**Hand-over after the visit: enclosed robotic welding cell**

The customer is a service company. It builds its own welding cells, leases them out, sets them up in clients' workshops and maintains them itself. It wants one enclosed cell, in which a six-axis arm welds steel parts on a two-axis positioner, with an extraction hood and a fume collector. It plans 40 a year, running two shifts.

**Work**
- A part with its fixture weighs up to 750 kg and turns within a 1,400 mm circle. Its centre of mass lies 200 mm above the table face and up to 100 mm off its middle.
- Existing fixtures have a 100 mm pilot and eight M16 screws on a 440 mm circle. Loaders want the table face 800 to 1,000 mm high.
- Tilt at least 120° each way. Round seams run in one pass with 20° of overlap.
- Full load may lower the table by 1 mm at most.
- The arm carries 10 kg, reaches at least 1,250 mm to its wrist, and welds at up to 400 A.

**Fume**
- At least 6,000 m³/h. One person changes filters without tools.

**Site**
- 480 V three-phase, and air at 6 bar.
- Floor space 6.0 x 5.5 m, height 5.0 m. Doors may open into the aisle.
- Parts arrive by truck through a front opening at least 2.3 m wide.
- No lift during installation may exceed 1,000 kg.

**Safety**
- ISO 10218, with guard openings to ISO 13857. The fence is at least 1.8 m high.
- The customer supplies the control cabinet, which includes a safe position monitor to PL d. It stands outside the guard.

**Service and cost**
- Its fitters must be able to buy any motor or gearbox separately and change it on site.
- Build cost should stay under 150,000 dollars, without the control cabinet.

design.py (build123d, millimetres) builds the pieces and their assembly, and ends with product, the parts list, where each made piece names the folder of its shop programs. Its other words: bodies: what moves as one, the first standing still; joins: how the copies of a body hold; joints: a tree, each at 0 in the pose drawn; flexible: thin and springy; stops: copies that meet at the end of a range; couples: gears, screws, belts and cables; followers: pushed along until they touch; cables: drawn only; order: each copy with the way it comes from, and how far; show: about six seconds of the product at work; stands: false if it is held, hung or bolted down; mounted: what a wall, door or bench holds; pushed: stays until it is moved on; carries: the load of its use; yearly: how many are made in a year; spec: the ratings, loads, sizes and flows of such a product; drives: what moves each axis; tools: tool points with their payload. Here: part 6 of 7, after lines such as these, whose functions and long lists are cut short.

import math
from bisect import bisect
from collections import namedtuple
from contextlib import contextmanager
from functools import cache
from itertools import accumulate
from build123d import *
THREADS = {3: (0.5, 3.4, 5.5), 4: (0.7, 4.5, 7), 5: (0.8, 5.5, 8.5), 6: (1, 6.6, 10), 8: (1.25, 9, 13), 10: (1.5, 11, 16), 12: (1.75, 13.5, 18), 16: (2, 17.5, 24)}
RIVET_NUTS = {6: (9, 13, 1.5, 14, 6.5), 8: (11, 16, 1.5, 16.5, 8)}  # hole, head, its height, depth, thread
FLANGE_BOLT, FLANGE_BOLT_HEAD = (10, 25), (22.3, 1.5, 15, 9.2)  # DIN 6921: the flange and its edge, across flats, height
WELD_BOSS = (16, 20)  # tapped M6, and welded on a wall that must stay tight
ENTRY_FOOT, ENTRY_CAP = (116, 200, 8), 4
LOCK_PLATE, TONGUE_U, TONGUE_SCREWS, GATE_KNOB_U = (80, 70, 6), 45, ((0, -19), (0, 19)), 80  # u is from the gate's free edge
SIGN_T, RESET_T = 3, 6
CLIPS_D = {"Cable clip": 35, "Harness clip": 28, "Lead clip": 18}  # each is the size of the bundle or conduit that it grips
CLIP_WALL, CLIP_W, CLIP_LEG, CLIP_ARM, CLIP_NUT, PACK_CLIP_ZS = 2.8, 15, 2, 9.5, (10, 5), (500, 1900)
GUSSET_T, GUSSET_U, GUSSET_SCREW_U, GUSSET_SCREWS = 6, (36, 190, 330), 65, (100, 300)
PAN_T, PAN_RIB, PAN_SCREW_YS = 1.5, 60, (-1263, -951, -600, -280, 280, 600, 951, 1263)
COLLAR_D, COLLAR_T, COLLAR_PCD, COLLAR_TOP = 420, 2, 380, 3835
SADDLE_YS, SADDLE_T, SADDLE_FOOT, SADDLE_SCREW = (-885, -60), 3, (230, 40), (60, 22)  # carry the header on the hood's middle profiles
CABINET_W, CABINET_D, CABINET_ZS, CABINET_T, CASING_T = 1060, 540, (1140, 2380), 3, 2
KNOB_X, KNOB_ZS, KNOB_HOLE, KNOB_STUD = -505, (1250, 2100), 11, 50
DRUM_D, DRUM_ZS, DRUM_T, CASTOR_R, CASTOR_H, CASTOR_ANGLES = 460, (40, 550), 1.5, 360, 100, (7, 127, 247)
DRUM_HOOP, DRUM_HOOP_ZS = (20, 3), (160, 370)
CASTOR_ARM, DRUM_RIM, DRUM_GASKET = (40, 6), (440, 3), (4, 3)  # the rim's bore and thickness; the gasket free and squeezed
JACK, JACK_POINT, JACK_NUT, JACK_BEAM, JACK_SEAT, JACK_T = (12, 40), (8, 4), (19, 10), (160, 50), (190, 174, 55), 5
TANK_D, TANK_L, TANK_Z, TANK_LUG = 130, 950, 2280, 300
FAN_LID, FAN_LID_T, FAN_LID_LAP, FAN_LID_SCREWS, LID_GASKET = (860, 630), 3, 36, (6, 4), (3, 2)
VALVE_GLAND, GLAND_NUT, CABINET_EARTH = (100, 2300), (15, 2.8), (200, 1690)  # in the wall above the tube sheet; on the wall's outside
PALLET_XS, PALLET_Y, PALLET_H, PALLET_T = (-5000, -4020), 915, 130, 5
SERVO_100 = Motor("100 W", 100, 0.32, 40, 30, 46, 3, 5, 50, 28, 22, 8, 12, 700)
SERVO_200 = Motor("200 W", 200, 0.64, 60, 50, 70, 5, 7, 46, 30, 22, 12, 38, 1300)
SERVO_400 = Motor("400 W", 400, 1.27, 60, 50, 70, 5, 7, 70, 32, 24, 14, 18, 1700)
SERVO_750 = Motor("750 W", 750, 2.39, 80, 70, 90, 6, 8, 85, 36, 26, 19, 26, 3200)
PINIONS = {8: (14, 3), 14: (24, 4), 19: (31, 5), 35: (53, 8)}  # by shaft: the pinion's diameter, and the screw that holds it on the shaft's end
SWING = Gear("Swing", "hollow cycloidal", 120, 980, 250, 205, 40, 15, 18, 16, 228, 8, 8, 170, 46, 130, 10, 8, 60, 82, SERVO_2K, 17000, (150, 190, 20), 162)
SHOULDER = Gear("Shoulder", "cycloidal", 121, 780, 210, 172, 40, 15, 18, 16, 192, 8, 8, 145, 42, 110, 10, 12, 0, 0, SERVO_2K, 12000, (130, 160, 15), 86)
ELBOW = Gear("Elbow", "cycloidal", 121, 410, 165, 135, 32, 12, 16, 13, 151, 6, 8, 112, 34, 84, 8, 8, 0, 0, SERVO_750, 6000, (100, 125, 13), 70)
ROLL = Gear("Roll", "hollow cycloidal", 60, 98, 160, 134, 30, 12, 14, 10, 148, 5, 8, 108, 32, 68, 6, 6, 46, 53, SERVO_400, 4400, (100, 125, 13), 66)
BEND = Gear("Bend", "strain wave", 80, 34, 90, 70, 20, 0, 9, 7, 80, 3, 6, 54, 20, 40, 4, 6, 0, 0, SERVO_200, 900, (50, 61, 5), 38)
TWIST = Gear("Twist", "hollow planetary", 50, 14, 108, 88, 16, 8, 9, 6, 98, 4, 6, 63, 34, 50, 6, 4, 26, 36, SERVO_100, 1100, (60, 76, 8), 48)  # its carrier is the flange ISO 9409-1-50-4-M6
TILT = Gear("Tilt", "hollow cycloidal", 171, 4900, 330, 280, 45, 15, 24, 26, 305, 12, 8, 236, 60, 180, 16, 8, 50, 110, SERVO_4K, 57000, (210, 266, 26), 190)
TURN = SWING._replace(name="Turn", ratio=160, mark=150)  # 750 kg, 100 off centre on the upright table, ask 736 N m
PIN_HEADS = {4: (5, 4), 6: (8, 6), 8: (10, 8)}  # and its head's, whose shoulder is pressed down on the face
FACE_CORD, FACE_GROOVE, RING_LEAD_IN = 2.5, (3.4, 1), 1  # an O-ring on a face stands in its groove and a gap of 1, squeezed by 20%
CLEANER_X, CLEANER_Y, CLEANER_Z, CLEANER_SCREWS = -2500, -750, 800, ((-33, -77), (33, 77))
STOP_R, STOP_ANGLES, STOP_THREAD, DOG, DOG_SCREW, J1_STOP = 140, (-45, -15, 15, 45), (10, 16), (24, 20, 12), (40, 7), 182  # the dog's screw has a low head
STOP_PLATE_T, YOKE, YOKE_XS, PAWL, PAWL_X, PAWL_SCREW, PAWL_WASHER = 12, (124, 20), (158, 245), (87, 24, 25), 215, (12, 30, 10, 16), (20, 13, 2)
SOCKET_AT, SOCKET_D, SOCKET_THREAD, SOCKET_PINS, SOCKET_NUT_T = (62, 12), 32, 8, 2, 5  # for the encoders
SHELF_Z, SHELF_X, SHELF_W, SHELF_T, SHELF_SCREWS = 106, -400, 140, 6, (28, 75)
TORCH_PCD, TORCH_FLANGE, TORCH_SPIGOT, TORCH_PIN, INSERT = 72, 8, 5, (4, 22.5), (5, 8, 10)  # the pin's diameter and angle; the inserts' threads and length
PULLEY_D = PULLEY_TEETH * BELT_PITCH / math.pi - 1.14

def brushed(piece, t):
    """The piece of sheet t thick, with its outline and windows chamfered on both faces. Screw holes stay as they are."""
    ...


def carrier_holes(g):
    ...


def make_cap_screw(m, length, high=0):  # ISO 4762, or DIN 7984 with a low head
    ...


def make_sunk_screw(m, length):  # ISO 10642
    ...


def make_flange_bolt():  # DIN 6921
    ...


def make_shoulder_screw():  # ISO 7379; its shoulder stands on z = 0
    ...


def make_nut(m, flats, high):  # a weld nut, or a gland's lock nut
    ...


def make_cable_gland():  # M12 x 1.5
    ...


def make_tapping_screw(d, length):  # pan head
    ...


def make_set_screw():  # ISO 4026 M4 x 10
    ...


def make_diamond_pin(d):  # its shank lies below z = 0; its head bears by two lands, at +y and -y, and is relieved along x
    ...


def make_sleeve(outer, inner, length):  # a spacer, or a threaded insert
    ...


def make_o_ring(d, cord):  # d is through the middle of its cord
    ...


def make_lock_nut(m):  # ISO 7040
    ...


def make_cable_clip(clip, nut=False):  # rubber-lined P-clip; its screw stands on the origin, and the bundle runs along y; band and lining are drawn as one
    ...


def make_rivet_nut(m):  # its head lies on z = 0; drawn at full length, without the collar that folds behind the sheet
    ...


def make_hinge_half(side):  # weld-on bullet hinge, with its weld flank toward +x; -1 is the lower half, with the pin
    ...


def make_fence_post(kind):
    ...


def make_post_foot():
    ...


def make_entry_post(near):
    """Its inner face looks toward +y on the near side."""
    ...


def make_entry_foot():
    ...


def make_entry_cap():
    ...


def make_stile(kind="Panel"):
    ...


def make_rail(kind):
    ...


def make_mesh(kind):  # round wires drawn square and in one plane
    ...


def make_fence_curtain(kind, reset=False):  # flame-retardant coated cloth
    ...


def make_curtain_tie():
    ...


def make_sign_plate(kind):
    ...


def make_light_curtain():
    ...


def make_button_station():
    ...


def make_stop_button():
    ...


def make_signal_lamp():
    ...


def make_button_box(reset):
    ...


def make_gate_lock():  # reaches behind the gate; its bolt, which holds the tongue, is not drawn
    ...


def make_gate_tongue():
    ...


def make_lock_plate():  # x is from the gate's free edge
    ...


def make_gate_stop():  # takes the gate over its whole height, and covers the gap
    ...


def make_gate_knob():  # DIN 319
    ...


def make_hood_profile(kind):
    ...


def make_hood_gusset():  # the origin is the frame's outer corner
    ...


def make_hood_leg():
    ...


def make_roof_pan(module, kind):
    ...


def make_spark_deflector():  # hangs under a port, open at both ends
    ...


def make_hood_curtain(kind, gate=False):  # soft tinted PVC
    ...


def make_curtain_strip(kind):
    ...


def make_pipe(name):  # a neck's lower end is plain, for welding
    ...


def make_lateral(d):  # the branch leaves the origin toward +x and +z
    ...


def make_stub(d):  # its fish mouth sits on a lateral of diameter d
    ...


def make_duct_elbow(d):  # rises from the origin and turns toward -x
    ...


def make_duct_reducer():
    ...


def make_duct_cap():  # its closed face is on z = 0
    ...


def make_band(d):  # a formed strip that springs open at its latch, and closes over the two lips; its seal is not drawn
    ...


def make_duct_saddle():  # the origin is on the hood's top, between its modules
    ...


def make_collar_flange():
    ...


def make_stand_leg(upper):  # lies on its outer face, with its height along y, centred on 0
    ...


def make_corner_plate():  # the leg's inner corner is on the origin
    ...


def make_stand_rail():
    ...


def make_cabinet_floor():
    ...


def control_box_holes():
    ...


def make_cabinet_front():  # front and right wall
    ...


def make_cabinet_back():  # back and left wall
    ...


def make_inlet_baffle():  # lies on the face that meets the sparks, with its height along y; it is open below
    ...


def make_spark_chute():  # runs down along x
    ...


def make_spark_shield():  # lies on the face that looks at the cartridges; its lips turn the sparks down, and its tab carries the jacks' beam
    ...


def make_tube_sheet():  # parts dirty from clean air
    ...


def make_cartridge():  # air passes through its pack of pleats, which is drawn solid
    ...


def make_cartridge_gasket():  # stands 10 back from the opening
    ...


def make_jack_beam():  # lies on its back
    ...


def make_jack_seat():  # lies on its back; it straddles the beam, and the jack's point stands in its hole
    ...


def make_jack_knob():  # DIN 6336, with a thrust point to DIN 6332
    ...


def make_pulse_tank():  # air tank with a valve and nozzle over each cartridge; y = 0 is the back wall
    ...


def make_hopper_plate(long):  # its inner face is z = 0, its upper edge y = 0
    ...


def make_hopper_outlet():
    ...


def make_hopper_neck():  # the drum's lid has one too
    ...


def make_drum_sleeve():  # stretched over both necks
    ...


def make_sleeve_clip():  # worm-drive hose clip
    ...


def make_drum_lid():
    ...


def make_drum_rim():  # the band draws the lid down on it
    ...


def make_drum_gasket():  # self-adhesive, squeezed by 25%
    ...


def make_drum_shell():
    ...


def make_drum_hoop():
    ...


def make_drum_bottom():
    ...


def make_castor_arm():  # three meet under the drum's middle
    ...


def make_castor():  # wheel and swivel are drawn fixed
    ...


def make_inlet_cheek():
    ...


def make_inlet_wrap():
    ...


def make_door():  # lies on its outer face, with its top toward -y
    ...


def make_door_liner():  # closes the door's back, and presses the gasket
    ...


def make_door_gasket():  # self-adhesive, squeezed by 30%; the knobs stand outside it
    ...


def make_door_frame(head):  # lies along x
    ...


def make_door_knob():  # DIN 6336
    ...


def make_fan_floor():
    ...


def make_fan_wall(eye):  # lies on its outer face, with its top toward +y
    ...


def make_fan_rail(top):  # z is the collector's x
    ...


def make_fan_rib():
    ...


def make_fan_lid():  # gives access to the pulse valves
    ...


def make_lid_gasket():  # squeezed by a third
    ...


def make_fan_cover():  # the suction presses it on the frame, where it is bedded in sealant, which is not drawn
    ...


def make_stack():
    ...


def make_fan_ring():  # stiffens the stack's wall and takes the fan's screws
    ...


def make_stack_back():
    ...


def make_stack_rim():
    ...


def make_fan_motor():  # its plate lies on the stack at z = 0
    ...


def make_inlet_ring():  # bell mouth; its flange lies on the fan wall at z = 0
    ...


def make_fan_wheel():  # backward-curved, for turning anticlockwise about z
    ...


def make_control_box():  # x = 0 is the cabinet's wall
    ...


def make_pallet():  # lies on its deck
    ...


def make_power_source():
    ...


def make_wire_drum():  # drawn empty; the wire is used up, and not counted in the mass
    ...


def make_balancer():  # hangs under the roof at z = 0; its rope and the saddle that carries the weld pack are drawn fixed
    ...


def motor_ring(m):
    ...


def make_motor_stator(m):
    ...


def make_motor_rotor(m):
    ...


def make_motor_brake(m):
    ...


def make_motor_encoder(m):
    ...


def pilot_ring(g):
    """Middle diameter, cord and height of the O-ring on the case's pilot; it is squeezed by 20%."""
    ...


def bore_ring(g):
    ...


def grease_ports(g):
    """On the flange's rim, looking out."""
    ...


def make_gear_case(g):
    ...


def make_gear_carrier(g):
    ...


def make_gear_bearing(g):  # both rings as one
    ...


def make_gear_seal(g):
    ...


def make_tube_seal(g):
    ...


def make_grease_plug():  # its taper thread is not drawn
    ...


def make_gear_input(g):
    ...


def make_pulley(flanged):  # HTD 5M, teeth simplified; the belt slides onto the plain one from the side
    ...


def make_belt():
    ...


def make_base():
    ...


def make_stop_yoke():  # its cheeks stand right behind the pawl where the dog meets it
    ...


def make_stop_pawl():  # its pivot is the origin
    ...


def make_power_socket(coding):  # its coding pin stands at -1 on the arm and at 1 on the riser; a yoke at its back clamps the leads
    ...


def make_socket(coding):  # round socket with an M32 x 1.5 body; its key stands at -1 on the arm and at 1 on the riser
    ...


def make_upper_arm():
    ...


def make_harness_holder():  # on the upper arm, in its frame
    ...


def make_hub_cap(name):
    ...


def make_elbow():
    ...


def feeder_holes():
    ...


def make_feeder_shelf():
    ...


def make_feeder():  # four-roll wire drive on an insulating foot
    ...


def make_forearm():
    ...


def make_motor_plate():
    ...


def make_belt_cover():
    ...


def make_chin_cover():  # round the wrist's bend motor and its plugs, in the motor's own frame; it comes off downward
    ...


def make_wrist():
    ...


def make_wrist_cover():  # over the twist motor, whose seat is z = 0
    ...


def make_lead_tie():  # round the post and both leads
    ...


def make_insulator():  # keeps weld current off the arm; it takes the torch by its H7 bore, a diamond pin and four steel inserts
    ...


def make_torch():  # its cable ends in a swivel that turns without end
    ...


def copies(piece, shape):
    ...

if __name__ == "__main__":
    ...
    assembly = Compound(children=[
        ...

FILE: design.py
        *copies("Stop yoke", make_stop_yoke()),  # Stop yoke
        *copies("Sunk screw M10x25", make_sunk_screw(10, 25)),  # Sunk screw M10x25
        *copies("Pawl washer", make_sleeve(*PAWL_WASHER)),  # Pawl washer
        *copies("Stop pawl", make_stop_pawl()),  # Stop pawl
        *copies("Shoulder screw", make_shoulder_screw()),  # Shoulder screw
        *copies("Arm base", make_base()),  # Arm base
        *copies("Swing reducer input", make_gear_input(SWING)),  # Swing reducer input
        *copies("Socket", make_socket(-1)),  # Socket
        *copies("Power socket", make_power_socket(-1)),  # Power socket
        *copies("Shoulder reducer case", make_gear_case(SHOULDER)),  # Shoulder reducer case
        *copies("Shoulder reducer seal", make_gear_seal(SHOULDER)),  # Shoulder reducer seal
        *copies("Shoulder main bearing", make_gear_bearing(SHOULDER)),  # Shoulder main bearing
        *copies("Shoulder grease plug", make_grease_plug()),  # Shoulder grease plug
        *copies("Shoulder reducer carrier", make_gear_carrier(SHOULDER)),  # Shoulder reducer carrier
        *copies("Shoulder pilot O-ring", make_o_ring(*pilot_ring(SHOULDER)[:2])),  # Shoulder pilot O-ring
        *copies("Shoulder reducer input", make_gear_input(SHOULDER)),  # Shoulder reducer input
        *copies("Upper arm", make_upper_arm()),  # Upper arm
        *copies("Harness holder", brushed(make_harness_holder(), SHELF_T)),  # Harness holder
        *copies("Harness clip", make_cable_clip("Harness clip")),  # Harness clip
        *copies("Forearm clip", make_cable_clip("Lead clip", nut=True)),  # Forearm clip
        *copies("Sunk screw M6x25", make_sunk_screw(6, 25)),  # Sunk screw M6x25
        *copies("Cap screw M6x20", make_cap_screw(6, 20)),  # Cap screw M6x20
        *copies("Elbow housing", make_elbow()),  # Elbow housing
        *copies("Diamond pin 6", make_diamond_pin(6)),  # Diamond pin 6
        *copies("Elbow reducer case", make_gear_case(ELBOW)),  # Elbow reducer case
        *copies("Elbow reducer seal", make_gear_seal(ELBOW)),  # Elbow reducer seal
        *copies("Elbow main bearing", make_gear_bearing(ELBOW)),  # Elbow main bearing
        *copies("Elbow grease plug", make_grease_plug()),  # Elbow grease plug
        *copies("Elbow reducer carrier", make_gear_carrier(ELBOW)),  # Elbow reducer carrier
        *copies("Elbow pilot O-ring", make_o_ring(*pilot_ring(ELBOW)[:2])),  # Elbow pilot O-ring
        *copies("Cap screw M6x25", make_cap_screw(6, 25)),  # Cap screw M6x25
        *copies("Shoulder cap", brushed(make_hub_cap("Shoulder"), CASING_T)),  # Shoulder cap
        *copies("Cap screw M8x35", make_cap_screw(8, 35)),  # Cap screw M8x35
        *copies("Elbow cap", brushed(make_hub_cap("Elbow"), CASING_T)),  # Elbow cap
        *copies("750 W motor stator", make_motor_stator(SERVO_750)),  # 750 W motor stator
        *copies("750 W motor brake", make_motor_brake(SERVO_750)),  # 750 W motor brake
        *copies("750 W motor encoder", make_motor_encoder(SERVO_750)),  # 750 W motor encoder
        *copies("750 W motor rotor", make_motor_rotor(SERVO_750)),  # 750 W motor rotor
        *copies("750 W motor O-ring", make_o_ring(motor_ring(SERVO_750), FACE_CORD)),  # 750 W motor O-ring
        *copies("Elbow reducer input", make_gear_input(ELBOW)),  # Elbow reducer input
        *copies("Diamond pin 4", make_diamond_pin(4)),  # Diamond pin 4
        *copies("Roll reducer case", make_gear_case(ROLL)),  # Roll reducer case
        *copies("Roll reducer seal", make_gear_seal(ROLL)),  # Roll reducer seal
        *copies("Roll main bearing", make_gear_bearing(ROLL)),  # Roll main bearing
        *copies("Roll grease plug", make_grease_plug()),  # Roll grease plug
        *copies("Roll reducer carrier", make_gear_carrier(ROLL)),  # Roll reducer carrier
        *copies("Roll pilot O-ring", make_o_ring(*pilot_ring(ROLL)[:2])),  # Roll pilot O-ring
        *copies("Roll bore O-ring", make_o_ring(bore_ring(ROLL), FACE_CORD)),  # Roll bore O-ring
        *copies("Roll tube seal", make_tube_seal(ROLL)),  # Roll tube seal
        *copies("Cap screw M5x20", make_cap_screw(5, 20)),  # Cap screw M5x20
        *copies("400 W motor stator", make_motor_stator(SERVO_400)),  # 400 W motor stator
        *copies("400 W motor brake", make_motor_brake(SERVO_400)),  # 400 W motor brake
        *copies("400 W motor encoder", make_motor_encoder(SERVO_400)),  # 400 W motor encoder
        *copies("400 W motor rotor", make_motor_rotor(SERVO_400)),  # 400 W motor rotor
        *copies("400 W motor O-ring", make_o_ring(motor_ring(SERVO_400), FACE_CORD)),  # 400 W motor O-ring
        *copies("Roll reducer input", make_gear_input(ROLL)),  # Roll reducer input
        *copies("Cap screw M4x12", make_cap_screw(4, 12)),  # Cap screw M4x12
        *copies("Cap screw M5x16", make_cap_screw(5, 16)),  # Cap screw M5x16
        *copies("Forearm", make_forearm()),  # Forearm
        *copies("Feeder shelf", brushed(make_feeder_shelf(), SHELF_T)),  # Feeder shelf
        *copies("Wire feeder", make_feeder()),  # Wire feeder
        *copies("Bend reducer case", make_gear_case(BEND)),  # Bend reducer case
        *copies("Bend reducer seal", make_gear_seal(BEND)),  # Bend reducer seal
        *copies("Bend main bearing", make_gear_bearing(BEND)),  # Bend main bearing
        *copies("Bend reducer carrier", make_gear_carrier(BEND)),  # Bend reducer carrier
        *copies("Bend reducer input", make_gear_input(BEND)),  # Bend reducer input
        *copies("Cap screw M3x16", make_cap_screw(3, 16)),  # Cap screw M3x16
        *copies("Motor plate", make_motor_plate()),  # Motor plate
        *copies("200 W motor stator", make_motor_stator(SERVO_200)),  # 200 W motor stator
        *copies("200 W motor brake", make_motor_brake(SERVO_200)),  # 200 W motor brake
        *copies("200 W motor encoder", make_motor_encoder(SERVO_200)),  # 200 W motor encoder
        *copies("200 W motor rotor", make_motor_rotor(SERVO_200)),  # 200 W motor rotor
        *copies("Cap screw M5x30", make_cap_screw(5, 30)),  # Cap screw M5x30
        *copies("Pulley", make_pulley(True)),  # Pulley
        *copies("Set screw M4x10", make_set_screw()),  # Set screw M4x10
        *copies("Plain pulley", make_pulley(False)),  # Plain pulley
        *copies("Belt", make_belt()),  # Belt
        *copies("Chin cover", make_chin_cover()),  # Chin cover
        *copies("Tapping screw 4.2x32", make_tapping_screw(4.2, 32)),  # Tapping screw 4.2x32
        *copies("Belt cover", make_belt_cover()),  # Belt cover
        *copies("Wrist", make_wrist()),  # Wrist
        *copies("Cap screw M4x16", make_cap_screw(4, 16)),  # Cap screw M4x16
        *copies("Twist reducer case", make_gear_case(TWIST)),  # Twist reducer case
        *copies("Twist reducer seal", make_gear_seal(TWIST)),  # Twist reducer seal
        *copies("Twist main bearing", make_gear_bearing(TWIST)),  # Twist main bearing
        *copies("Twist reducer carrier", make_gear_carrier(TWIST)),  # Twist reducer carrier
        *copies("Twist pilot O-ring", make_o_ring(*pilot_ring(TWIST)[:2])),  # Twist pilot O-ring
        *copies("Twist bore O-ring", make_o_ring(bore_ring(TWIST), FACE_CORD)),  # Twist bore O-ring
        *copies("Twist tube seal", make_tube_seal(TWIST)),  # Twist tube seal
        *copies("100 W motor stator", make_motor_stator(SERVO_100)),  # 100 W motor stator
        *copies("100 W motor brake", make_motor_brake(SERVO_100)),  # 100 W motor brake
        *copies("100 W motor encoder", make_motor_encoder(SERVO_100)),  # 100 W motor encoder
        *copies("100 W motor rotor", make_motor_rotor(SERVO_100)),  # 100 W motor rotor
        *copies("100 W motor O-ring", make_o_ring(motor_ring(SERVO_100), FACE_CORD)),  # 100 W motor O-ring
        *copies("Twist reducer input", make_gear_input(TWIST)),  # Twist reducer input
        *copies("Cap screw M3x12", make_cap_screw(3, 12)),  # Cap screw M3x12
        *copies("Wrist cover", make_wrist_cover()),  # Wrist cover
        *copies("Lead tie", make_lead_tie()),  # Lead tie
        *copies("Cap screw M3x10", make_cap_screw(3, 10)),  # Cap screw M3x10
        *copies("Insulator", make_insulator()),  # Insulator
        *copies("Thread insert", make_sleeve(INSERT[1], INSERT[0], INSERT[2])),  # Thread insert
        *copies("Torch", make_torch()),  # Torch
        *copies("Cap screw M16x50", make_cap_screw(16, 50)),  # Cap screw M16x50
        *copies("Entry foot", make_entry_foot()),  # Entry foot
        *copies("Near entry post", make_entry_post(True)),  # Near entry post
        *copies("Entry cap", brushed(make_entry_cap(), ENTRY_CAP)),  # Entry cap
        *copies("Post foot", make_post_foot()),  # Post foot
        *copies("Flange bolt M10x25", make_flange_bolt()),  # Flange bolt M10x25
        *copies("Fence post", make_fence_post("Fence")),  # Fence post
        *copies("Hood post", make_fence_post("Hood")),  # Hood post
        *copies("Corner post", make_fence_post("Corner")),  # Corner post
        *copies("Far entry post", make_entry_post(False)),  # Far entry post
        *copies("Lock post", make_fence_post("Lock")),  # Lock post
        *copies("Gate stop", make_gate_stop()),  # Gate stop
        *copies("Hinge post", make_fence_post("Hinge")),  # Hinge post
        *copies("Hinge pin", make_hinge_half(-1)),  # Hinge pin
        *copies("Pack post", make_fence_post("Pack")),  # Pack post
        *copies("Rivet nut M6", make_rivet_nut(6)),  # Rivet nut M6
        *copies("Stile", make_stile()),  # Stile
        *copies("Side rail", make_rail("Side")),  # Side rail
        *copies("Side mesh", make_mesh("Side")),  # Side mesh
        *copies("Sign plate", brushed(make_sign_plate("Sign"), SIGN_T)),  # Sign plate
        *copies("Name plate", brushed(make_sign_plate("Name"), SIGN_T)),  # Name plate
        *copies("Side weld curtain", make_fence_curtain("Side")),  # Side weld curtain
        *copies("Curtain tie", make_curtain_tie()),  # Curtain tie
        *copies("Reset plate", brushed(make_sign_plate("Reset"), RESET_T)),  # Reset plate
        *copies("Reset weld curtain", make_fence_curtain("Side", reset=True)),  # Reset weld curtain
        *copies("End rail", make_rail("End")),  # End rail
        *copies("End mesh", make_mesh("End")),  # End mesh
        *copies("End weld curtain", make_fence_curtain("End")),  # End weld curtain
        *copies("Rear rail", make_rail("Rear")),  # Rear rail
        *copies("Rear mesh", make_mesh("Rear")),  # Rear mesh
        *copies("Rear weld curtain", make_fence_curtain("Rear")),  # Rear weld curtain
        *copies("Gate stile", make_stile("Gate")),  # Gate stile
        *copies("Gate rail", make_rail("Gate")),  # Gate rail
        *copies("Gate mesh", make_mesh("Gate")),  # Gate mesh
        *copies("Hinge socket", make_hinge_half(1)),  # Hinge socket
        *copies("Lock plate", brushed(make_lock_plate(), LOCK_PLATE[2])),  # Lock plate
        *copies("Gate weld curtain", make_fence_curtain("Gate")),  # Gate weld curtain
        *copies("Gate tongue", make_gate_tongue()),  # Gate tongue
        *copies("Cap screw M6x10", make_cap_screw(6, 10)),  # Cap screw M6x10
        *copies("Gate knob", make_gate_knob()),  # Gate knob
        *copies("Cap screw M8x16", make_cap_screw(8, 16)),  # Cap screw M8x16
        *copies("Gate lock", make_gate_lock()),  # Gate lock
        *copies("Emergency stop box", make_button_box(False)),  # Emergency stop box
        *copies("Emergency stop head", make_stop_button()),  # Emergency stop head
        *copies("Light curtain", make_light_curtain()),  # Light curtain
        *copies("Button station", make_button_station()),  # Button station
        *copies("Stop button", make_stop_button()),  # Stop button
        *copies("Signal lamp", make_signal_lamp()),  # Signal lamp
        *copies("Reset box", make_button_box(True)),  # Reset box
        *copies("Pallet", brushed(make_pallet(), PALLET_T)),  # Pallet
        *copies("Power source", make_power_source()),  # Power source
        *copies("Wire drum", make_wire_drum()),  # Wire drum
        *copies("Rear profile", make_hood_profile("Rear")),  # Rear profile
        *copies("End profile", make_hood_profile("End")),  # End profile
        *copies("Joint profile", make_hood_profile("Joint")),  # Joint profile
        *copies("Hood gusset", brushed(make_hood_gusset(), GUSSET_T)),  # Hood gusset
        *copies("Hood leg", make_hood_leg()),  # Hood leg
        *copies("Tapping screw 6.3x19", make_tapping_screw(6.3, 19)),  # Tapping screw 6.3x19
        *copies("Front profile", make_hood_profile("Front")),  # Front profile
        *copies("Lock nut M8", make_lock_nut(8)),  # Lock nut M8
        *copies("Rear narrow pan", brushed(make_roof_pan("Rear", "narrow"), PAN_T)),  # Rear narrow pan
        *copies("Rear middle pan", brushed(make_roof_pan("Rear", "middle"), PAN_T)),  # Rear middle pan
        *copies("Rear wide pan", brushed(make_roof_pan("Rear", "wide"), PAN_T)),  # Rear wide pan
        *copies("Tapping screw 4.8x13", make_tapping_screw(4.8, 13)),  # Tapping screw 4.8x13
        *copies("Front narrow pan", brushed(make_roof_pan("Front", "narrow"), PAN_T)),  # Front narrow pan
        *copies("Front middle pan", brushed(make_roof_pan("Front", "middle"), PAN_T)),  # Front middle pan
        *copies("Front wide pan", brushed(make_roof_pan("Front", "wide"), PAN_T)),  # Front wide pan
        *copies("Spark deflector", brushed(make_spark_deflector(), PAN_T)),  # Spark deflector
        *copies("Collar flange", brushed(make_collar_flange(), COLLAR_T)),  # Collar flange
        *copies("Collar neck", make_pipe("Collar neck")),  # Collar neck
        *copies("Duct saddle", brushed(make_duct_saddle(), SADDLE_T)),  # Duct saddle
        *copies("Balancer", make_balancer()),  # Balancer
        *copies("Rear hood curtain", make_hood_curtain("Rear")),  # Rear hood curtain
        *copies("Rear curtain strip", make_curtain_strip("Rear")),  # Rear curtain strip
        *copies("Tapping screw 4.8x16", make_tapping_screw(4.8, 16)),  # Tapping screw 4.8x16
        *copies("End hood curtain", make_hood_curtain("End")),  # End hood curtain
        *copies("End curtain strip", make_curtain_strip("End")),  # End curtain strip
        *copies("Gate hood curtain", make_hood_curtain("Rear", gate=True)),  # Gate hood curtain
        *copies("Front hood curtain", make_hood_curtain("Front")),  # Front hood curtain
        *copies("Front curtain strip", make_curtain_strip("Front")),  # Front curtain strip
        *copies("Lower stand leg", brushed(make_stand_leg(False), CABINET_T)),  # Lower stand leg
        *copies("Corner plate", make_corner_plate()),  # Corner plate
        *copies("Cap screw M10x30", make_cap_screw(10, 30)),  # Cap screw M10x30
        *copies("Drum bottom", brushed(make_drum_bottom(), CASING_T)),  # Drum bottom
        *copies("Drum shell", make_drum_shell()),  # Drum shell
        *copies("Drum hoop", brushed(make_drum_hoop(), DRUM_HOOP[1])),  # Drum hoop
        *copies("Drum rim", brushed(make_drum_rim(), DRUM_RIM[1])),  # Drum rim
        *copies("Castor arm", brushed(make_castor_arm(), CASTOR_ARM[1])),  # Castor arm
        *copies("Castor", make_castor()),  # Castor
        *copies("Lock nut M10", make_lock_nut(10)),  # Lock nut M10
        *copies("Drum gasket", make_drum_gasket()),  # Drum gasket

        *copies("Drum lid", brushed(make_drum_lid(), CASING_T)),  # Drum lid
        *copies("Hopper neck", make_hopper_neck()),  # Hopper neck
        *copies("Band 460", make_band(460)),  # Band 460
        *copies("Drum sleeve", make_drum_sleeve()),  # Drum sleeve
        *copies("Sleeve clip", make_sleeve_clip()),  # Sleeve clip
        *copies("Cabinet floor", brushed(make_cabinet_floor(), CABINET_T)),  # Cabinet floor
        *copies("Cabinet back", brushed(make_cabinet_back(), CABINET_T)),  # Cabinet back
        *copies("Cabinet front", brushed(make_cabinet_front(), CABINET_T)),  # Cabinet front
        *copies("Spark chute", make_spark_chute()),  # Spark chute
        *copies("Jack beam", make_jack_beam()),  # Jack beam
        *copies("Weld nut M12", make_nut(JACK[0], *JACK_NUT)),  # Weld nut M12
        *copies("Spark shield", make_spark_shield()),  # Spark shield
        *copies("Door frame head", make_door_frame(True)),  # Door frame head
        *copies("Door frame post", make_door_frame(False)),  # Door frame post
        *copies("Tube sheet", make_tube_sheet()),  # Tube sheet
        *copies("Long hopper plate", make_hopper_plate(True)),  # Long hopper plate
        *copies("Short hopper plate", make_hopper_plate(False)),  # Short hopper plate
        *copies("Hopper outlet", brushed(make_hopper_outlet(), CABINET_T)),  # Hopper outlet
        *copies("Upper stand leg", brushed(make_stand_leg(True), CABINET_T)),  # Upper stand leg
        *copies("Stand rail", brushed(make_stand_rail(), CABINET_T)),  # Stand rail
        *copies("Inlet baffle", make_inlet_baffle()),  # Inlet baffle
        *copies("Inlet wrap", brushed(make_inlet_wrap(), CABINET_T)),  # Inlet wrap
        *copies("Inlet cheek", brushed(make_inlet_cheek(), CABINET_T)),  # Inlet cheek
        *copies("Inlet neck", make_pipe("Inlet neck")),  # Inlet neck
        *copies("Fan floor", brushed(make_fan_floor(), CABINET_T)),  # Fan floor
        *copies("Fan box end", make_fan_wall(False)),  # Fan box end
        *copies("Fan wall", make_fan_wall(True)),  # Fan wall
        *copies("Lower fan rail", make_fan_rail(False)),  # Lower fan rail
        *copies("Fan rib", make_fan_rib()),  # Fan rib
        *copies("Upper fan rail", make_fan_rail(True)),  # Upper fan rail
        *copies("Stack", brushed(make_stack(), CASING_T)),  # Stack
        *copies("Fan ring", make_fan_ring()),  # Fan ring
        *copies("Stack back", make_stack_back()),  # Stack back
        *copies("Stack rim", brushed(make_stack_rim(), CASING_T)),  # Stack rim
        *copies("Weld boss", make_sleeve(WELD_BOSS[0], 6, WELD_BOSS[1])),  # Weld boss
        *copies("Cable gland", make_cable_gland()),  # Cable gland
        *copies("Gland nut", make_nut(12, *GLAND_NUT)),  # Gland nut
        *copies("Lead clip", make_cable_clip("Lead clip")),  # Lead clip
        *copies("Pulse tank", make_pulse_tank()),  # Pulse tank
        *copies("Fan cover", brushed(make_fan_cover(), CASING_T)),  # Fan cover
        *copies("Lid gasket", make_lid_gasket()),  # Lid gasket
        *copies("Fan box lid", brushed(make_fan_lid(), FAN_LID_T)),  # Fan box lid
        *copies("Inlet ring", make_inlet_ring()),  # Inlet ring
        *copies("Fan motor", make_fan_motor()),  # Fan motor
        *copies("Fan wheel", make_fan_wheel()),  # Fan wheel
        *copies("Collector control box", make_control_box()),  # Collector control box
        *copies("Cartridge", make_cartridge()),  # Cartridge
        *copies("Cartridge gasket", make_cartridge_gasket()),  # Cartridge gasket
        *copies("Jack knob", make_jack_knob()),  # Jack knob
        *copies("Jack seat", make_jack_seat()),  # Jack seat
        *copies("Door gasket", make_door_gasket()),  # Door gasket
        *copies("Rivet nut M8", make_rivet_nut(8)),  # Rivet nut M8
        *copies("Collector door", make_door()),  # Collector door
        *copies("Door liner", brushed(make_door_liner(), CASING_T)),  # Door liner
        *copies("Door knob", make_door_knob()),  # Door knob
        *copies("Make-up pipe", make_pipe("Make-up pipe")),  # Make-up pipe
        *copies("Downpipe", make_pipe("Downpipe")),  # Downpipe
        *copies("Band 355", make_band(355)),  # Band 355
        *copies("Duct elbow 355", make_duct_elbow(355)),  # Duct elbow 355
        *copies("Main pipe", make_pipe("Main pipe")),  # Main pipe
        *copies("Lateral 355", make_lateral(355)),  # Lateral 355
        *copies("Stub 355", make_stub(355)),  # Stub 355
        *copies("Near branch pipe", make_pipe("Near branch pipe")),  # Near branch pipe
        *copies("Band 250", make_band(250)),  # Band 250
        *copies("Duct elbow 250", make_duct_elbow(250)),  # Duct elbow 250
        *copies("Duct reducer", make_duct_reducer()),  # Duct reducer
        *copies("Header pipe", make_pipe("Header pipe")),  # Header pipe
        *copies("Band 305", make_band(305)),  # Band 305
        *copies("Lateral 305", make_lateral(305)),  # Lateral 305
        *copies("Stub 305", make_stub(305)),  # Stub 305
        *copies("Far branch pipe", make_pipe("Far branch pipe")),  # Far branch pipe
        *copies("Duct cap", make_duct_cap()),  # Duct cap
    ])


def thread(d, start, end, male=False, pitch=0):
    return {"male": male, "d": d, "pitch": pitch or THREADS[d][0], "from": list(start), "to": list(end)}


def rivet_thread(m):
    *_, deep, threaded = RIVET_NUTS[m]
    return thread(m, (0, 0, threaded - deep), (0, 0, -deep))


def motor_pieces(m):
    unit = f"AC servo motor {m.name}, {m.torque} N m, {m.size} flange, with shaft seal, 24 V spring brake and safety-rated absolute encoder (PL d)"
    parts = {"stator": ("aluminium A380", "#55575a paint", 0.55), "rotor": ("steel C45", "bright steel", 0.22), "brake": ("steel C45", "#3a3c3e paint", 0.18), "encoder": ("PA6-GF30", "black plastic", 0.05)}
    pieces = {f"{m.name} motor {part}": {"bought": unit, "material": material, "finish": finish, "grams": round(share * m.grams)} for part, (material, finish, share) in parts.items()}
    if m.shaft in PINIONS:
        screw = PINIONS[m.shaft][1]
        pieces[f"{m.name} motor rotor"]["threads"] = [thread(screw, (0, 0, m.reach), (0, 0, m.reach - 3 * screw))]
        pieces[f"{m.name} motor O-ring"] = {"bought": unit, "material": "rubber NBR", "finish": "black rubber"}
    return pieces


def gear_pieces(g):
    unit = f"{g.kind} reducer {g.od}, {g.ratio} to 1, {g.rated} N m, with {'angular contact pair' if g.od > 120 else 'crossed roller bearing'} and its seals"
    parts = {"reducer case": ("alloy steel", "blackened steel", 0.38), "reducer carrier": ("alloy steel", "bright steel", 0.52), "reducer input": ("alloy steel", "bright steel", 0),
             "main bearing": ("bearing steel", "bright steel", 0), **{"grease plug": ("alloy steel", "zinc steel", 0) for _ in grease_ports(g)}}
    for seal in ["reducer seal"] + ["pilot O-ring"] * bool(g.wall) + ["bore O-ring", "tube seal"] * bool(g.bore):
        parts[seal] = ("rubber NBR", "black rubber", 0)
    pieces = {f"{g.name} {part}": {"bought": unit, "material": material, "finish": finish, **({"grams": round(share * g.grams)} if share else {})} for part, (material, finish, share) in parts.items()}
    pieces[f"{g.name} reducer carrier"]["threads"] = [thread(g.out_m, (x, y, g.high), (x, y, g.high - 2.4 * g.out_m)) for x, y in carrier_holes(g)]
    return pieces


def p_clip(d, more=""):
    return {"bought": f"rubber-lined P-clip {d}, 15 wide, for M6, DIN 3016{more}", "material": "steel DC01", "finish": "zinc steel", "grams": round(0.7 * d)}


def duct(what, finish="#d4d5da paint"):
    return {"bought": f"clamp-together duct, {what}", "material": "galvanised steel DX51D", "finish": finish}


def hood_curtain(what):
    return {"bought": f"soft PVC weld curtain to EN ISO 25980, dark tint, 1 thick, {what}", "material": "PVC", "finish": "clear dark grey plastic", "flexible": True}


def encoder_socket(coding):
    return {"bought": f"circular signal socket, M32 x 1.5 body, 36 contacts, 60 V, coding {coding}", "material": "brass C360", "finish": "nickel", "grams": 110,
            "threads": [thread(SOCKET_D, (0, 0, 0), (0, 0, -SOCKET_THREAD), True, 1.5)]}


def power_socket(coding):
    return {"bought": f"heavy-duty rectangular socket, size 16 B, bulkhead housing with modules for 830 V 40 A and a brake module, coding {coding}", "material": "aluminium A380", "finish": "#8c9094 paint", "grams": 380}


FILTER = "oval pleated filter cartridge 190 x 450 x 850, 30 m2, flame-retardant, with foam gasket"
GEARS = (SWING, SHOULDER, ELBOW, ROLL, BEND, TWIST, TILT, TURN)
product = {
    "name": "Enclosed robotic welding cell with two-axis positioner, extraction hood and fume collector",
    "yearly": 40,
    "pieces": {
        "Riser base": {"folder": "riser_base", "material": "mild steel S235", "finish": "#5c5f5c paint"},
        "Riser side": {"folder": "riser_side", "material": "mild steel S235", "finish": "#5c5f5c paint"},
        "Riser back": {"folder": "riser_back", "material": "mild steel S235", "finish": "#5c5f5c paint"},
        "Riser front": {"folder": "riser_front", "material": "mild steel S235", "finish": "#5c5f5c paint"},
        "Tilt plate": {"folder": "tilt_plate", "material": "structural steel S355", "finish": "#5c5f5c paint"},
        "Arm seat": {"folder": "arm_seat", "material": "structural steel S355", "finish": "#5c5f5c paint"},
        "Grommet 60x12": {"bought": "rubber grommet for a 60 mm hole, 12 mm panel", "material": "rubber", "finish": "black rubber", "flexible": True},
        "Washer M6": {"bought": "ISO7089 M6"},
        "Ring terminal": {"bought": "crimp ring terminal M6, yellow, 4-6 mm2", "material": "copper, tinned", "finish": "tin", "grams": 1.87},
        "Terminal sleeve": {"bought": "crimp ring terminal M6, yellow, 4-6 mm2", "material": "pvc", "finish": "yellow plastic", "grams": 0.19},
        "Spring lock washer": {"bought": "spring lock washer M6, DIN 127 B, 6.1 x 11.8 x 1.6", "material": "zinc steel", "finish": "zinc steel", "grams": 0.855},
        **{clip: p_clip(d) for clip, d in CLIPS_D.items()},
        "Forearm clip": {**p_clip(CLIPS_D["Lead clip"], ", with captive nut"), "threads": [thread(6, (0, 0, CLIP_LEG), (0, 0, CLIP_LEG + CLIP_NUT[1]))]},
        "Lead tie": {"bought": "cable tie 4.8 x 200, nylon, 220 N", "material": "PA6", "finish": "black plastic", "flexible": True},
        "Riser hatch": {"folder": "riser_hatch", "material": "mild steel S235", "finish": "#5c5f5c paint"},
        "Connector panel": {"folder": "connector_panel", "material": "mild steel S235", "finish": "#26262a paint"},
        "Standoff M3x12": {"bought": "STANDOFF M3x12"},
        "Socket": encoder_socket("A"),
        "Riser socket": encoder_socket("B"),
        "Power socket": power_socket("A"),
        "Riser power socket": power_socket("B"),
        "Socket nut": {"bought": "lock nut M32 x 1.5", "material": "brass C360", "finish": "nickel", "grams": 14, "threads": [thread(SOCKET_D, (0, 0, 0), (0, 0, SOCKET_NUT_T), False, 1.5)]},
        "Brake board": {"folder": "brake_board", "material": "FR4", "finish": "green"},
        "Junction box": {"bought": "safety junction box 24 V, eight M12 sockets and trunk socket", "material": "PA6-GF30", "finish": "black plastic", "grams": 450},
        "Cradle side": {"folder": "cradle_side", "material": "mild steel S235", "finish": "#5c5f5c paint"},
        "Cradle hub": {"folder": "cradle_hub", "material": "structural steel S355", "finish": "#5c5f5c paint"},
        "Table seat": {"folder": "table_seat", "material": "structural steel S355", "finish": "#5c5f5c paint"},
        "Cradle keel": {"folder": "cradle_keel", "material": "mild steel S235", "finish": "#5c5f5c paint"},
        "Cradle deck": {"folder": "cradle_deck", "material": "mild steel S235", "finish": "#5c5f5c paint"},
        "Hub cover": {"folder": "hub_cover", "material": "mild steel S235", "finish": "#5c5f5c paint"},
        "Nose cover": {"folder": "nose_cover", "material": "mild steel S235", "finish": "#5c5f5c paint"},
        "Return brush": {"bought": "weld return brush 500 A in sprung, insulated holder", "material": "copper", "finish": "copper", "grams": 900},
        "Table": {"folder": "table", "material": "structural steel S355", "finish": "#4a5163 blackened steel"},
        "Stand plate": {"folder": "entry_foot", "material": "mild steel S235", "finish": "#5c5f5c paint"},
        "Cleaner post": {"folder": "cleaner_post", "material": "mild steel S235", "finish": "#5c5f5c paint"},
        "Torch cleaner": {"bought": "torch cleaning station 24 V, 6 bar, with reamer, sprayer, wire cutter and air dump valve", "material": "steel DC01", "finish": "#3a3c3e paint", "grams": 9000, "threads": [thread(12, (x, y, 0), (x, y, 20)) for x, y in CLEANER_SCREWS]},
        "Dowel pin": {"bought": "ISO2338 8x32"},
        **{f"Diamond pin {d}": {"bought": f"locating pin with diamond head {wide} x {high} and shank {d} p6, hardened and ground", "material": "tool steel O1", "finish": "bright steel"} for d, (wide, high) in PIN_HEADS.items()},
        "Turret": {"folder": "turret", "material": "cast iron", "finish": "#c4c8c6 paint"},
        "Harness bush": {"bought": "split rubber cable bush for a 60 mm bore", "material": "rubber", "finish": "black rubber"},
        "Stop dog": {"bought": "hardened steel spacer 24 x 13 x 20", "material": "steel C45", "finish": "blackened steel"},
        "Low screw M12x40": {"bought": "low head socket screw M12 x 40, class 10.9, DIN 7984", "material": "alloy steel", "finish": "blackened steel", "threads": [thread(DOG[2], (0, 0, 0), (0, 0, -DOG_SCREW[0]), True)]},
        "Stop plate": {"folder": "stop_plate", "material": "structural steel S355", "finish": "#26262a paint"},
        "Stop yoke": {"folder": "stop_yoke", "material": "structural steel S355", "finish": "#26262a paint"},
        "Stop pawl": {"folder": "stop_pawl", "material": "structural steel S355", "finish": "blackened steel"},
        "Pawl washer": {"bought": "small washer M12, 13 x 20 x 2, ISO 7092", "material": "mild steel S235", "finish": "zinc steel"},
        "Shoulder screw": {"bought": "shoulder screw 12 x 30, M10, ISO 7379, 12.9", "material": "alloy steel 12.9", "finish": "blackened steel", "grams": 49, "threads": [thread(PAWL_SCREW[2], (0, 0, 0), (0, 0, -PAWL_SCREW[3]), True)]},
        "Arm base": {"folder": "arm_base", "material": "cast iron", "finish": "#c4c8c6 paint"},
        "Upper arm": {"folder": "upper_arm", "material": "aluminium A356", "finish": "#c4c8c6 paint"},
        "Harness holder": {"folder": "harness_holder", "material": "mild steel S235", "finish": "#c4c8c6 paint"},
        "Elbow housing": {"folder": "elbow_housing", "material": "aluminium A356", "finish": "#c4c8c6 paint"},
        "Shoulder cap": {"folder": "shoulder_cap", "material": "aluminium 5052-H32", "finish": "#c4c8c6 paint"},
        "Elbow cap": {"folder": "elbow_cap", "material": "aluminium 5052-H32", "finish": "#c4c8c6 paint"},
        "Forearm": {"folder": "forearm", "material": "aluminium A356", "finish": "#c4c8c6 paint"},
        "Feeder shelf": {"folder": "feeder_shelf", "material": "mild steel S235", "finish": "#26262a paint"},
        "Wire feeder": {"bought": "four-roll wire feeder 40 V", "material": "aluminium A380", "finish": "#303234 paint", "grams": 6000, "threads": [thread(6, (x, y, SHELF_Z), (x, y, SHELF_Z + 14)) for x, y in feeder_holes()]},
        "Motor plate": {"folder": "motor_plate", "material": "mild steel S235", "finish": "zinc steel"},
        "Chin cover": {"folder": "chin_cover", "material": "PA12", "finish": "#c4c8c6 paint"},
        "Tapping screw 4.2x32": {"bought": "TAPPING 4.2x32"},
        **{piece: {"bought": f"timing pulley HTD 5M, 24 teeth, 9 mm belt, {flanges}, bore 12, keyway, set screw M4", "material": "aluminium 6061-T6", "finish": "aluminium", "grams": 45,
                   "threads": [thread(4, (-PULLEY_D / 2, 0, 8), (-BEND.motor.shaft / 2, 0, 8))]} for piece, flanges in (("Pulley", "two flanges"), ("Plain pulley", "no flanges"))},
        "Set screw M4x10": {"bought": "ISO4026 M4x10"},
        "Belt": {"bought": "timing belt round-tooth 5 mm, 9 wide, endless, 660 long, 132 teeth", "material": "rubber", "finish": "black rubber", "grams": 22},
        "Belt cover": {"folder": "belt_cover", "material": "PA12", "finish": "#c4c8c6 paint"},
        "Wrist": {"folder": "wrist", "material": "aluminium A356", "finish": "#c4c8c6 paint"},
        "Wrist cover": {"folder": "wrist_cover", "material": "PA12", "finish": "#c4c8c6 paint"},
        "Insulator": {"folder": "insulator", "material": "phenolic laminate", "finish": "brown plastic"},
        "Thread insert": {"bought": "steel threaded insert M5, M8 outside, 10 long", "material": "free-cutting steel 11SMnPb30", "finish": "zinc steel",
                          "threads": [thread(INSERT[0], (0, 0, INSERT[2]), (0, 0, 0)), thread(INSERT[1], (0, 0, INSERT[2]), (0, 0, 0), True)]},
        "Torch": {"bought": "through-arm welding torch 450 A, 22 degree neck, with endless swivel", "material": "brass C360", "finish": "nickel", "grams": 1800},
        "Entry foot": {"folder": "entry_foot", "material": "mild steel S235", "finish": "#d8d400 paint"},
        "Near entry post": {"folder": "near_entry_post", "material": "mild steel S235", "finish": "#d8d400 paint"},
        "Entry cap": {"folder": "entry_cap", "material": "mild steel S235", "finish": "#d8d400 paint"},
        "Post foot": {"folder": "post_foot", "material": "cast iron", "finish": "#55575a paint"},
        "Flange bolt M10x25": {"bought": "hex flange bolt M10 x 25, class 8.8, zinc plated, DIN 6921", "material": "steel, class 8.8", "finish": "zinc steel", "grams": 30, "threads": [thread(10, (0, 0, -3), (0, 0, -FLANGE_BOLT[1]), True)]},
        "Fence post": {"folder": "fence_post", "material": "mild steel S235", "finish": "#9a9ca2 paint"},
        "Hood post": {"folder": "hood_post", "material": "mild steel S235", "finish": "#9a9ca2 paint"},
        "Corner post": {"folder": "corner_post", "material": "mild steel S235", "finish": "#9a9ca2 paint"},
        "Far entry post": {"folder": "far_entry_post", "material": "mild steel S235", "finish": "#d8d400 paint"},
        "Lock post": {"folder": "lock_post", "material": "mild steel S235", "finish": "#9a9ca2 paint"},
        "Gate stop": {"folder": "gate_stop", "material": "mild steel S235", "finish": "#9a9ca2 paint"},
        "Hinge post": {"folder": "hinge_post", "material": "mild steel S235", "finish": "#9a9ca2 paint"},
        "Hinge pin": {"bought": "two-piece weld-on lift-off barrel hinge, 16 by 100", "material": "mild steel S235", "finish": "grey steel", "grams": 93},
        "Pack post": {"folder": "pack_post", "material": "mild steel S235", "finish": "#9a9ca2 paint"},
        "Rivet nut M6": {"bought": "blind rivet nut M6, flat head, sheet 0.5-3, steel", "material": "mild steel S235", "finish": "zinc steel", "threads": [rivet_thread(6)]},
        "Stile": {"folder": "stile", "material": "mild steel S235", "finish": "#9a9ca2 paint"},
        "Side rail": {"folder": "side_rail", "material": "mild steel S235", "finish": "#9a9ca2 paint"},
        "Side mesh": {"bought": "welded wire mesh 22 x 75 x 3, cut 975 x 2563", "material": "mild steel S235", "finish": "#5a5c60 paint"},
        "Sign plate": {"folder": "sign_plate", "material": "mild steel S235", "finish": "#8c8c8a paint"},
        "Name plate": {"folder": "name_plate", "material": "mild steel S235", "finish": "#26262a paint"},
        "Side weld curtain": {"folder": "side_weld_curtain", "material": "fabric", "finish": "#202120 plastic"},
        "Curtain tie": {"bought": "cable tie, black nylon, 4.8 wide, drawn round a square rail", "material": "PA6", "finish": "black plastic", "grams": 1.2, "flexible": True},
        "Reset plate": {"folder": "reset_plate", "material": "mild steel S235", "finish": "#e4e4e0 paint"},
        "Reset weld curtain": {"folder": "reset_weld_curtain", "material": "fabric", "finish": "#202120 plastic"},
        "End rail": {"folder": "end_rail", "material": "mild steel S235", "finish": "#9a9ca2 paint"},
        "End mesh": {"bought": "welded wire mesh 22 x 75 x 3, cut 700 x 2563", "material": "mild steel S235", "finish": "#5a5c60 paint"},
        "End weld curtain": {"folder": "end_weld_curtain", "material": "fabric", "finish": "#202120 plastic"},
        "Rear rail": {"folder": "rear_rail", "material": "mild steel S235", "finish": "#9a9ca2 paint"},
        "Rear mesh": {"bought": "welded wire mesh 22 x 75 x 3, cut 625 x 2563", "material": "mild steel S235", "finish": "#5a5c60 paint"},
        "Rear weld curtain": {"folder": "rear_weld_curtain", "material": "fabric", "finish": "#202120 plastic"},
        "Gate stile": {"folder": "gate_stile", "material": "mild steel S235", "finish": "#9a9ca2 paint"},
        "Gate rail": {"folder": "gate_rail", "material": "mild steel S235", "finish": "#9a9ca2 paint"},
        "Gate mesh": {"bought": "welded wire mesh 22 x 75 x 3, cut 670 x 2563", "material": "mild steel S235", "finish": "#5a5c60 paint"},
        "Hinge socket": {"bought": "two-piece weld-on lift-off barrel hinge, 16 by 100", "material": "mild steel S235", "finish": "grey steel", "grams": 57},
        "Lock plate": {"folder": "lock_plate", "material": "mild steel S235", "finish": "#9a9ca2 paint"},
        "Gate weld curtain": {"folder": "gate_weld_curtain", "material": "fabric", "finish": "#202120 plastic"},
        "Gate tongue": {"bought": "straight actuator for a guard locking switch", "material": "stainless steel 304", "finish": "bright steel"},
        "Gate knob": {"bought": "ball knob 32, M8, DIN 319", "material": "bakelite", "finish": "black plastic", "grams": 22, "threads": [thread(8, (0, 0, 0), (0, 0, 14))]},
        "Gate lock": {"bought": "guard locking switch 24 V, 2 NC, with escape release", "material": "PA6-GF30", "finish": "red plastic", "grams": 450},
        "Emergency stop box": {"bought": "emergency stop box 24 V, 2 NC", "material": "PC", "finish": "yellow plastic", "grams": 150},
        "Emergency stop head": {"bought": "emergency stop box 24 V, 2 NC", "material": "PC", "finish": "red plastic", "grams": 40},
        "Light curtain": {"bought": "safety light curtain bar, type 4, 1600 high, 24 V", "material": "aluminium 6063-T6", "finish": "#8a8a10 paint", "grams": 2000},
        "Button station": {"bought": "push button station 24 V, reset, four buttons and emergency stop 2 NC", "material": "aluminium 6063-T6", "finish": "#c9cad6 paint", "grams": 1400},
        "Stop button": {"bought": "push button station 24 V, reset, four buttons and emergency stop 2 NC", "material": "PC", "finish": "red plastic", "grams": 40},
        "Signal lamp": {"bought": "signal lamp 24 V 1 W, M6 stud", "material": "PC", "finish": "white plastic", "grams": 40, "threads": [thread(6, (0, 0, 0), (0, 0, -16), True)]},
        "Reset box": {"bought": "pre-reset button box 24 V, 1 NO", "material": "PC", "finish": "white plastic", "grams": 150},
        "Pallet": {"folder": "pallet", "material": "mild steel S235", "finish": "#363a38 paint"},
        "Power source": {"bought": "welding power source 480 V, 450 A, with robot interface and two-channel safe enable", "material": "steel DC01", "finish": "#a01818 paint", "grams": 68000},
        "Wire drum": {"bought": "drum of 1.2 mm welding wire with feed cone", "material": "card", "finish": "brown"},
        "Rear profile": {"folder": "rear_profile", "material": "aluminium 6063-T6", "finish": "#2a2a27 paint"},
        "End profile": {"folder": "end_profile", "material": "aluminium 6063-T6", "finish": "#2a2a27 paint"},
        "Joint profile": {"folder": "joint_profile", "material": "aluminium 6063-T6", "finish": "#2a2a27 paint"},
        "Hood gusset": {"folder": "hood_gusset", "material": "mild steel S235", "finish": "#26262a paint"},
        "Hood leg": {"folder": "hood_leg", "material": "mild steel S235", "finish": "#26262a paint"},
        "Tapping screw 6.3x19": {"bought": "TAPPING 6.3x19"},
        "Front profile": {"folder": "front_profile", "material": "aluminium 6063-T6", "finish": "#2a2a27 paint"},
        "Lock nut M8": {"bought": "ISO7040 M8"},
        "Rear narrow pan": {"folder": "rear_narrow_pan", "material": "steel DC01", "finish": "#2a2a27 paint"},
        "Rear middle pan": {"folder": "rear_middle_pan", "material": "steel DC01", "finish": "#2a2a27 paint"},
        "Rear wide pan": {"folder": "rear_wide_pan", "material": "steel DC01", "finish": "#2a2a27 paint"},
        "Tapping screw 4.8x13": {"bought": "TAPPING 4.8x13"},
        "Front narrow pan": {"folder": "front_narrow_pan", "material": "steel DC01", "finish": "#2a2a27 paint"},
        "Front middle pan": {"folder": "front_middle_pan", "material": "steel DC01", "finish": "#2a2a27 paint"},
        "Front wide pan": {"folder": "front_wide_pan", "material": "steel DC01", "finish": "#2a2a27 paint"},
        "Spark deflector": {"folder": "spark_deflector", "material": "aluminium 5052-H32", "finish": "aluminium"},
        "Collar flange": {"folder": "collar_flange", "material": "galvanised steel DX51D", "finish": "#a9a9a6 paint"},
        "Collar neck": duct("weld-on collar 250 with a rolled lip"),
        "Duct saddle": {"folder": "duct_saddle", "material": "mild steel S235", "finish": "#2a2a27 paint"},
        "Balancer": {"bought": "spring balancer 6 to 10 kg, 2 m of rope, with hose saddle and M8 stud", "material": "aluminium A380", "finish": "#303234 paint", "grams": 3200, "threads": [thread(8, (0, 0, 0), (0, 0, 16), True)]},
        "Rear hood curtain": hood_curtain("cut to size"),
        "Rear curtain strip": {"folder": "rear_curtain_strip", "material": "aluminium 6063-T6", "finish": "#2a2a27 paint"},
        "Tapping screw 4.8x16": {"bought": "TAPPING 4.8x16"},
        "End hood curtain": hood_curtain("cut to size and slit into strips"),
        "End curtain strip": {"folder": "end_curtain_strip", "material": "aluminium 6063-T6", "finish": "#77777a paint"},
        "Gate hood curtain": hood_curtain("cut to size and notched"),
        "Front hood curtain": hood_curtain("cut to size"),
        "Front curtain strip": {"folder": "front_curtain_strip", "material": "aluminium 6063-T6", "finish": "#2a2a27 paint"},
        "Lower stand leg": {"folder": "lower_stand_leg", "material": "mild steel S235", "finish": "#747674 paint"},
        "Corner plate": {"folder": "corner_plate", "material": "mild steel S235", "finish": "#747674 paint"},
        "Drum bottom": {"folder": "drum_bottom", "material": "mild steel S235", "finish": "#aeaeb8 paint"},
        "Drum shell": {"folder": "drum_shell", "material": "steel DC01", "finish": "#aeaeb8 paint"},
        "Drum hoop": {"folder": "drum_hoop", "material": "mild steel S235", "finish": "#aeaeb8 paint"},
        "Drum rim": {"folder": "drum_rim", "material": "mild steel S235", "finish": "#aeaeb8 paint"},
        "Drum gasket": {"folder": "drum_gasket", "material": "foam", "finish": "black foam"},
        "Castor arm": {"folder": "castor_arm", "material": "mild steel S235", "finish": "#aeaeb8 paint"},
        "Castor": {"bought": "swivel castor, stem 75 x 25, M10 x 25, 60 kg", "material": "steel DC01", "finish": "#55575a paint", "grams": 330, "threads": [thread(10, (0, 0, CASTOR_H), (0, 0, CASTOR_H + 25), True)]},
        "Lock nut M10": {"bought": "ISO7040 M10"},
        "Band 460": {"bought": "quick clamp band 460 with seal, clip", "material": "galvanised steel DX51D", "finish": "#77787c paint", "flexible": True, "grams": 460},
        "Drum sleeve": {"bought": "flexible duct sleeve 250, 110 long", "material": "rubber CR", "finish": "#747674 rubber", "flexible": True},
        "Sleeve clip": {"bought": "worm-drive hose clip 240 to 260, 12 wide", "material": "stainless steel 304", "finish": "bright steel", "grams": 75},
        "Cabinet floor": {"folder": "cabinet_floor", "material": "mild steel S235", "finish": "#747674 paint"},
        "Cabinet back": {"folder": "cabinet_back", "material": "mild steel S235", "finish": "#9a9ca0 paint"},
        "Cabinet front": {"folder": "cabinet_front", "material": "mild steel S235", "finish": "#9a9ca0 paint"},
        "Spark chute": {"folder": "spark_chute", "material": "mild steel S235", "finish": "#747674 paint"},
        "Spark shield": {"folder": "spark_shield", "material": "mild steel S235", "finish": "#747674 paint"},
        "Jack beam": {"folder": "jack_beam", "material": "mild steel S235", "finish": "#747674 paint"},
        "Weld nut M12": {"bought": "hexagon weld nut M12, DIN 929, unplated", "material": "mild steel S235", "finish": "grey steel", "threads": [thread(JACK[0], (0, 0, 0), (0, 0, JACK_NUT[1]))]},
        "Door frame head": {"folder": "door_frame_head", "material": "mild steel S235", "finish": "#c9cad6 paint"},
        "Door frame post": {"folder": "door_frame_post", "material": "mild steel S235", "finish": "#c9cad6 paint"},
        "Tube sheet": {"folder": "tube_sheet", "material": "mild steel S235", "finish": "#747674 paint"},
        "Long hopper plate": {"folder": "long_hopper_plate", "material": "mild steel S235", "finish": "#9a9ca0 paint"},
        "Short hopper plate": {"folder": "short_hopper_plate", "material": "mild steel S235", "finish": "#9a9ca0 paint"},
        "Hopper outlet": {"folder": "hopper_outlet", "material": "mild steel S235", "finish": "#747674 paint"},
        "Hopper neck": {"folder": "hopper_neck", "material": "steel DC01", "finish": "#747674 paint"},
        "Drum lid": {"folder": "drum_lid", "material": "mild steel S235", "finish": "#747674 paint"},
        "Upper stand leg": {"folder": "upper_stand_leg", "material": "mild steel S235", "finish": "#747674 paint"},
        "Stand rail": {"folder": "stand_rail", "material": "mild steel S235", "finish": "#747674 paint"},
        "Inlet baffle": {"folder": "inlet_baffle", "material": "mild steel S235", "finish": "#747674 paint"},
        "Inlet wrap": {"folder": "inlet_wrap", "material": "mild steel S235", "finish": "#c9cad6 paint"},
        "Inlet cheek": {"folder": "inlet_cheek", "material": "mild steel S235", "finish": "#c9cad6 paint"},
        "Inlet neck": duct("weld-on collar 355 with a rolled lip", "#c9cad6 paint"),
        "Fan floor": {"folder": "fan_floor", "material": "mild steel S235", "finish": "#747674 paint"},
        "Fan box end": {"folder": "fan_box_end", "material": "mild steel S235", "finish": "#747674 paint"},
        "Fan wall": {"folder": "fan_wall", "material": "mild steel S235", "finish": "#747674 paint"},
        "Lower fan rail": {"folder": "lower_fan_rail", "material": "mild steel S235", "finish": "#747674 paint"},
        "Fan rib": {"folder": "fan_rib", "material": "mild steel S235", "finish": "#747674 paint"},
        "Upper fan rail": {"folder": "upper_fan_rail", "material": "mild steel S235", "finish": "#747674 paint"},
        "Stack": {"folder": "stack", "material": "mild steel S235", "finish": "#747674 paint"},
        "Fan ring": {"folder": "fan_ring", "material": "mild steel S235", "finish": "#747674 paint"},
        "Stack back": {"folder": "stack_back", "material": "mild steel S235", "finish": "#747674 paint"},
        "Stack rim": {"folder": "stack_rim", "material": "mild steel S235", "finish": "#747674 paint"},
        "Weld boss": {"bought": "weld-on boss 16 x 20, tapped M6, unplated", "material": "mild steel S235", "finish": "grey steel", "threads": [thread(6, (0, 0, 0), (0, 0, WELD_BOSS[1]))]},
        "Cable gland": {"bought": "GLAND M12"},
        "Gland nut": {"bought": "hex lock nut M12x1.5, 15 across flats, 2.8 high", "material": "brass C360", "finish": "nickel", "grams": 2.3, "threads": [thread(12, (0, 0, 0), (0, 0, GLAND_NUT[1]), False, 1.5)]},
        "Pulse tank": {"bought": "pulse air tank 10 l, 6 bar, with four 24 V diaphragm valves", "material": "mild steel S235", "finish": "grey steel", "grams": 14000, "threads": [thread(8, (x, 0, 0), (x, -18, 0)) for x in (-TANK_LUG, TANK_LUG)]},
        "Fan cover": {"folder": "fan_cover", "material": "mild steel S235", "finish": "#747674 paint"},
        "Lid gasket": {"folder": "lid_gasket", "material": "foam", "finish": "black foam"},
        "Fan box lid": {"folder": "fan_box_lid", "material": "mild steel S235", "finish": "#747674 paint"},
        "Inlet ring": {"bought": "inlet ring for a plug fan wheel 450", "material": "galvanised steel DX51D", "finish": "zinc steel"},
        "Fan motor": {"bought": "EC motor with backward-curved plug fan wheel 450, 480 V 7.5 kW, 3500 rpm, with terminal box", "material": "aluminium A380", "finish": "#747674 paint", "grams": 36000},
        "Fan wheel": {"bought": "EC motor with backward-curved plug fan wheel 450, 480 V 7.5 kW, 3500 rpm, with terminal box", "material": "aluminium 5052-H32", "finish": "aluminium", "grams": 5000},
        "Collector control box": {"bought": "fan and pulse control box 480 V with mains inlet, main switch, motor breaker and glands", "material": "steel DC01", "finish": "#8c9094 paint", "grams": 9000, "threads": [thread(6, (0, y, z), (13, y, z)) for y, z in control_box_holes()]},
        "Cartridge": {"bought": FILTER, "material": "card", "finish": "white", "grams": 9000},
        "Cartridge gasket": {"bought": FILTER, "material": "foam", "finish": "black foam"},
        "Jack knob": {"bought": "cast iron star knob 63, DIN 6336, M12x40 stud with thrust point", "material": "cast iron", "finish": "zinc steel", "threads": [thread(JACK[0], (0, 0, 0), (0, 0, -JACK[1]), True)]},
        "Jack seat": {"folder": "jack_seat", "material": "mild steel S235", "finish": "#747674 paint"},
        "Door gasket": {"folder": "door_gasket", "material": "foam", "finish": "black foam"},
        "Rivet nut M8": {"bought": "blind rivet nut M8, flat head, sheet 0.5-3, steel", "material": "mild steel S235", "finish": "zinc steel", "threads": [rivet_thread(8)]},
        "Collector door": {"folder": "collector_door", "material": "mild steel S235", "finish": "#c9cad6 paint"},
        "Door liner": {"folder": "door_liner", "material": "mild steel S235", "finish": "#c9cad6 paint"},
        "Door knob": {"bought": "star knob 40, M8x50 stud, DIN 6336", "material": "PA6", "finish": "#77787c plastic", "grams": 40, "threads": [thread(8, (0, 0, 0), (0, 0, -KNOB_STUD), True)]},
        "Band 250": {"bought": "quick clamp band 250 with seal, clip", "material": "galvanised steel DX51D", "finish": "#77787c paint", "flexible": True, "grams": 250},
        "Band 355": {"bought": "quick clamp band 355 with seal, clip", "material": "galvanised steel DX51D", "finish": "#77787c paint", "flexible": True, "grams": 355},
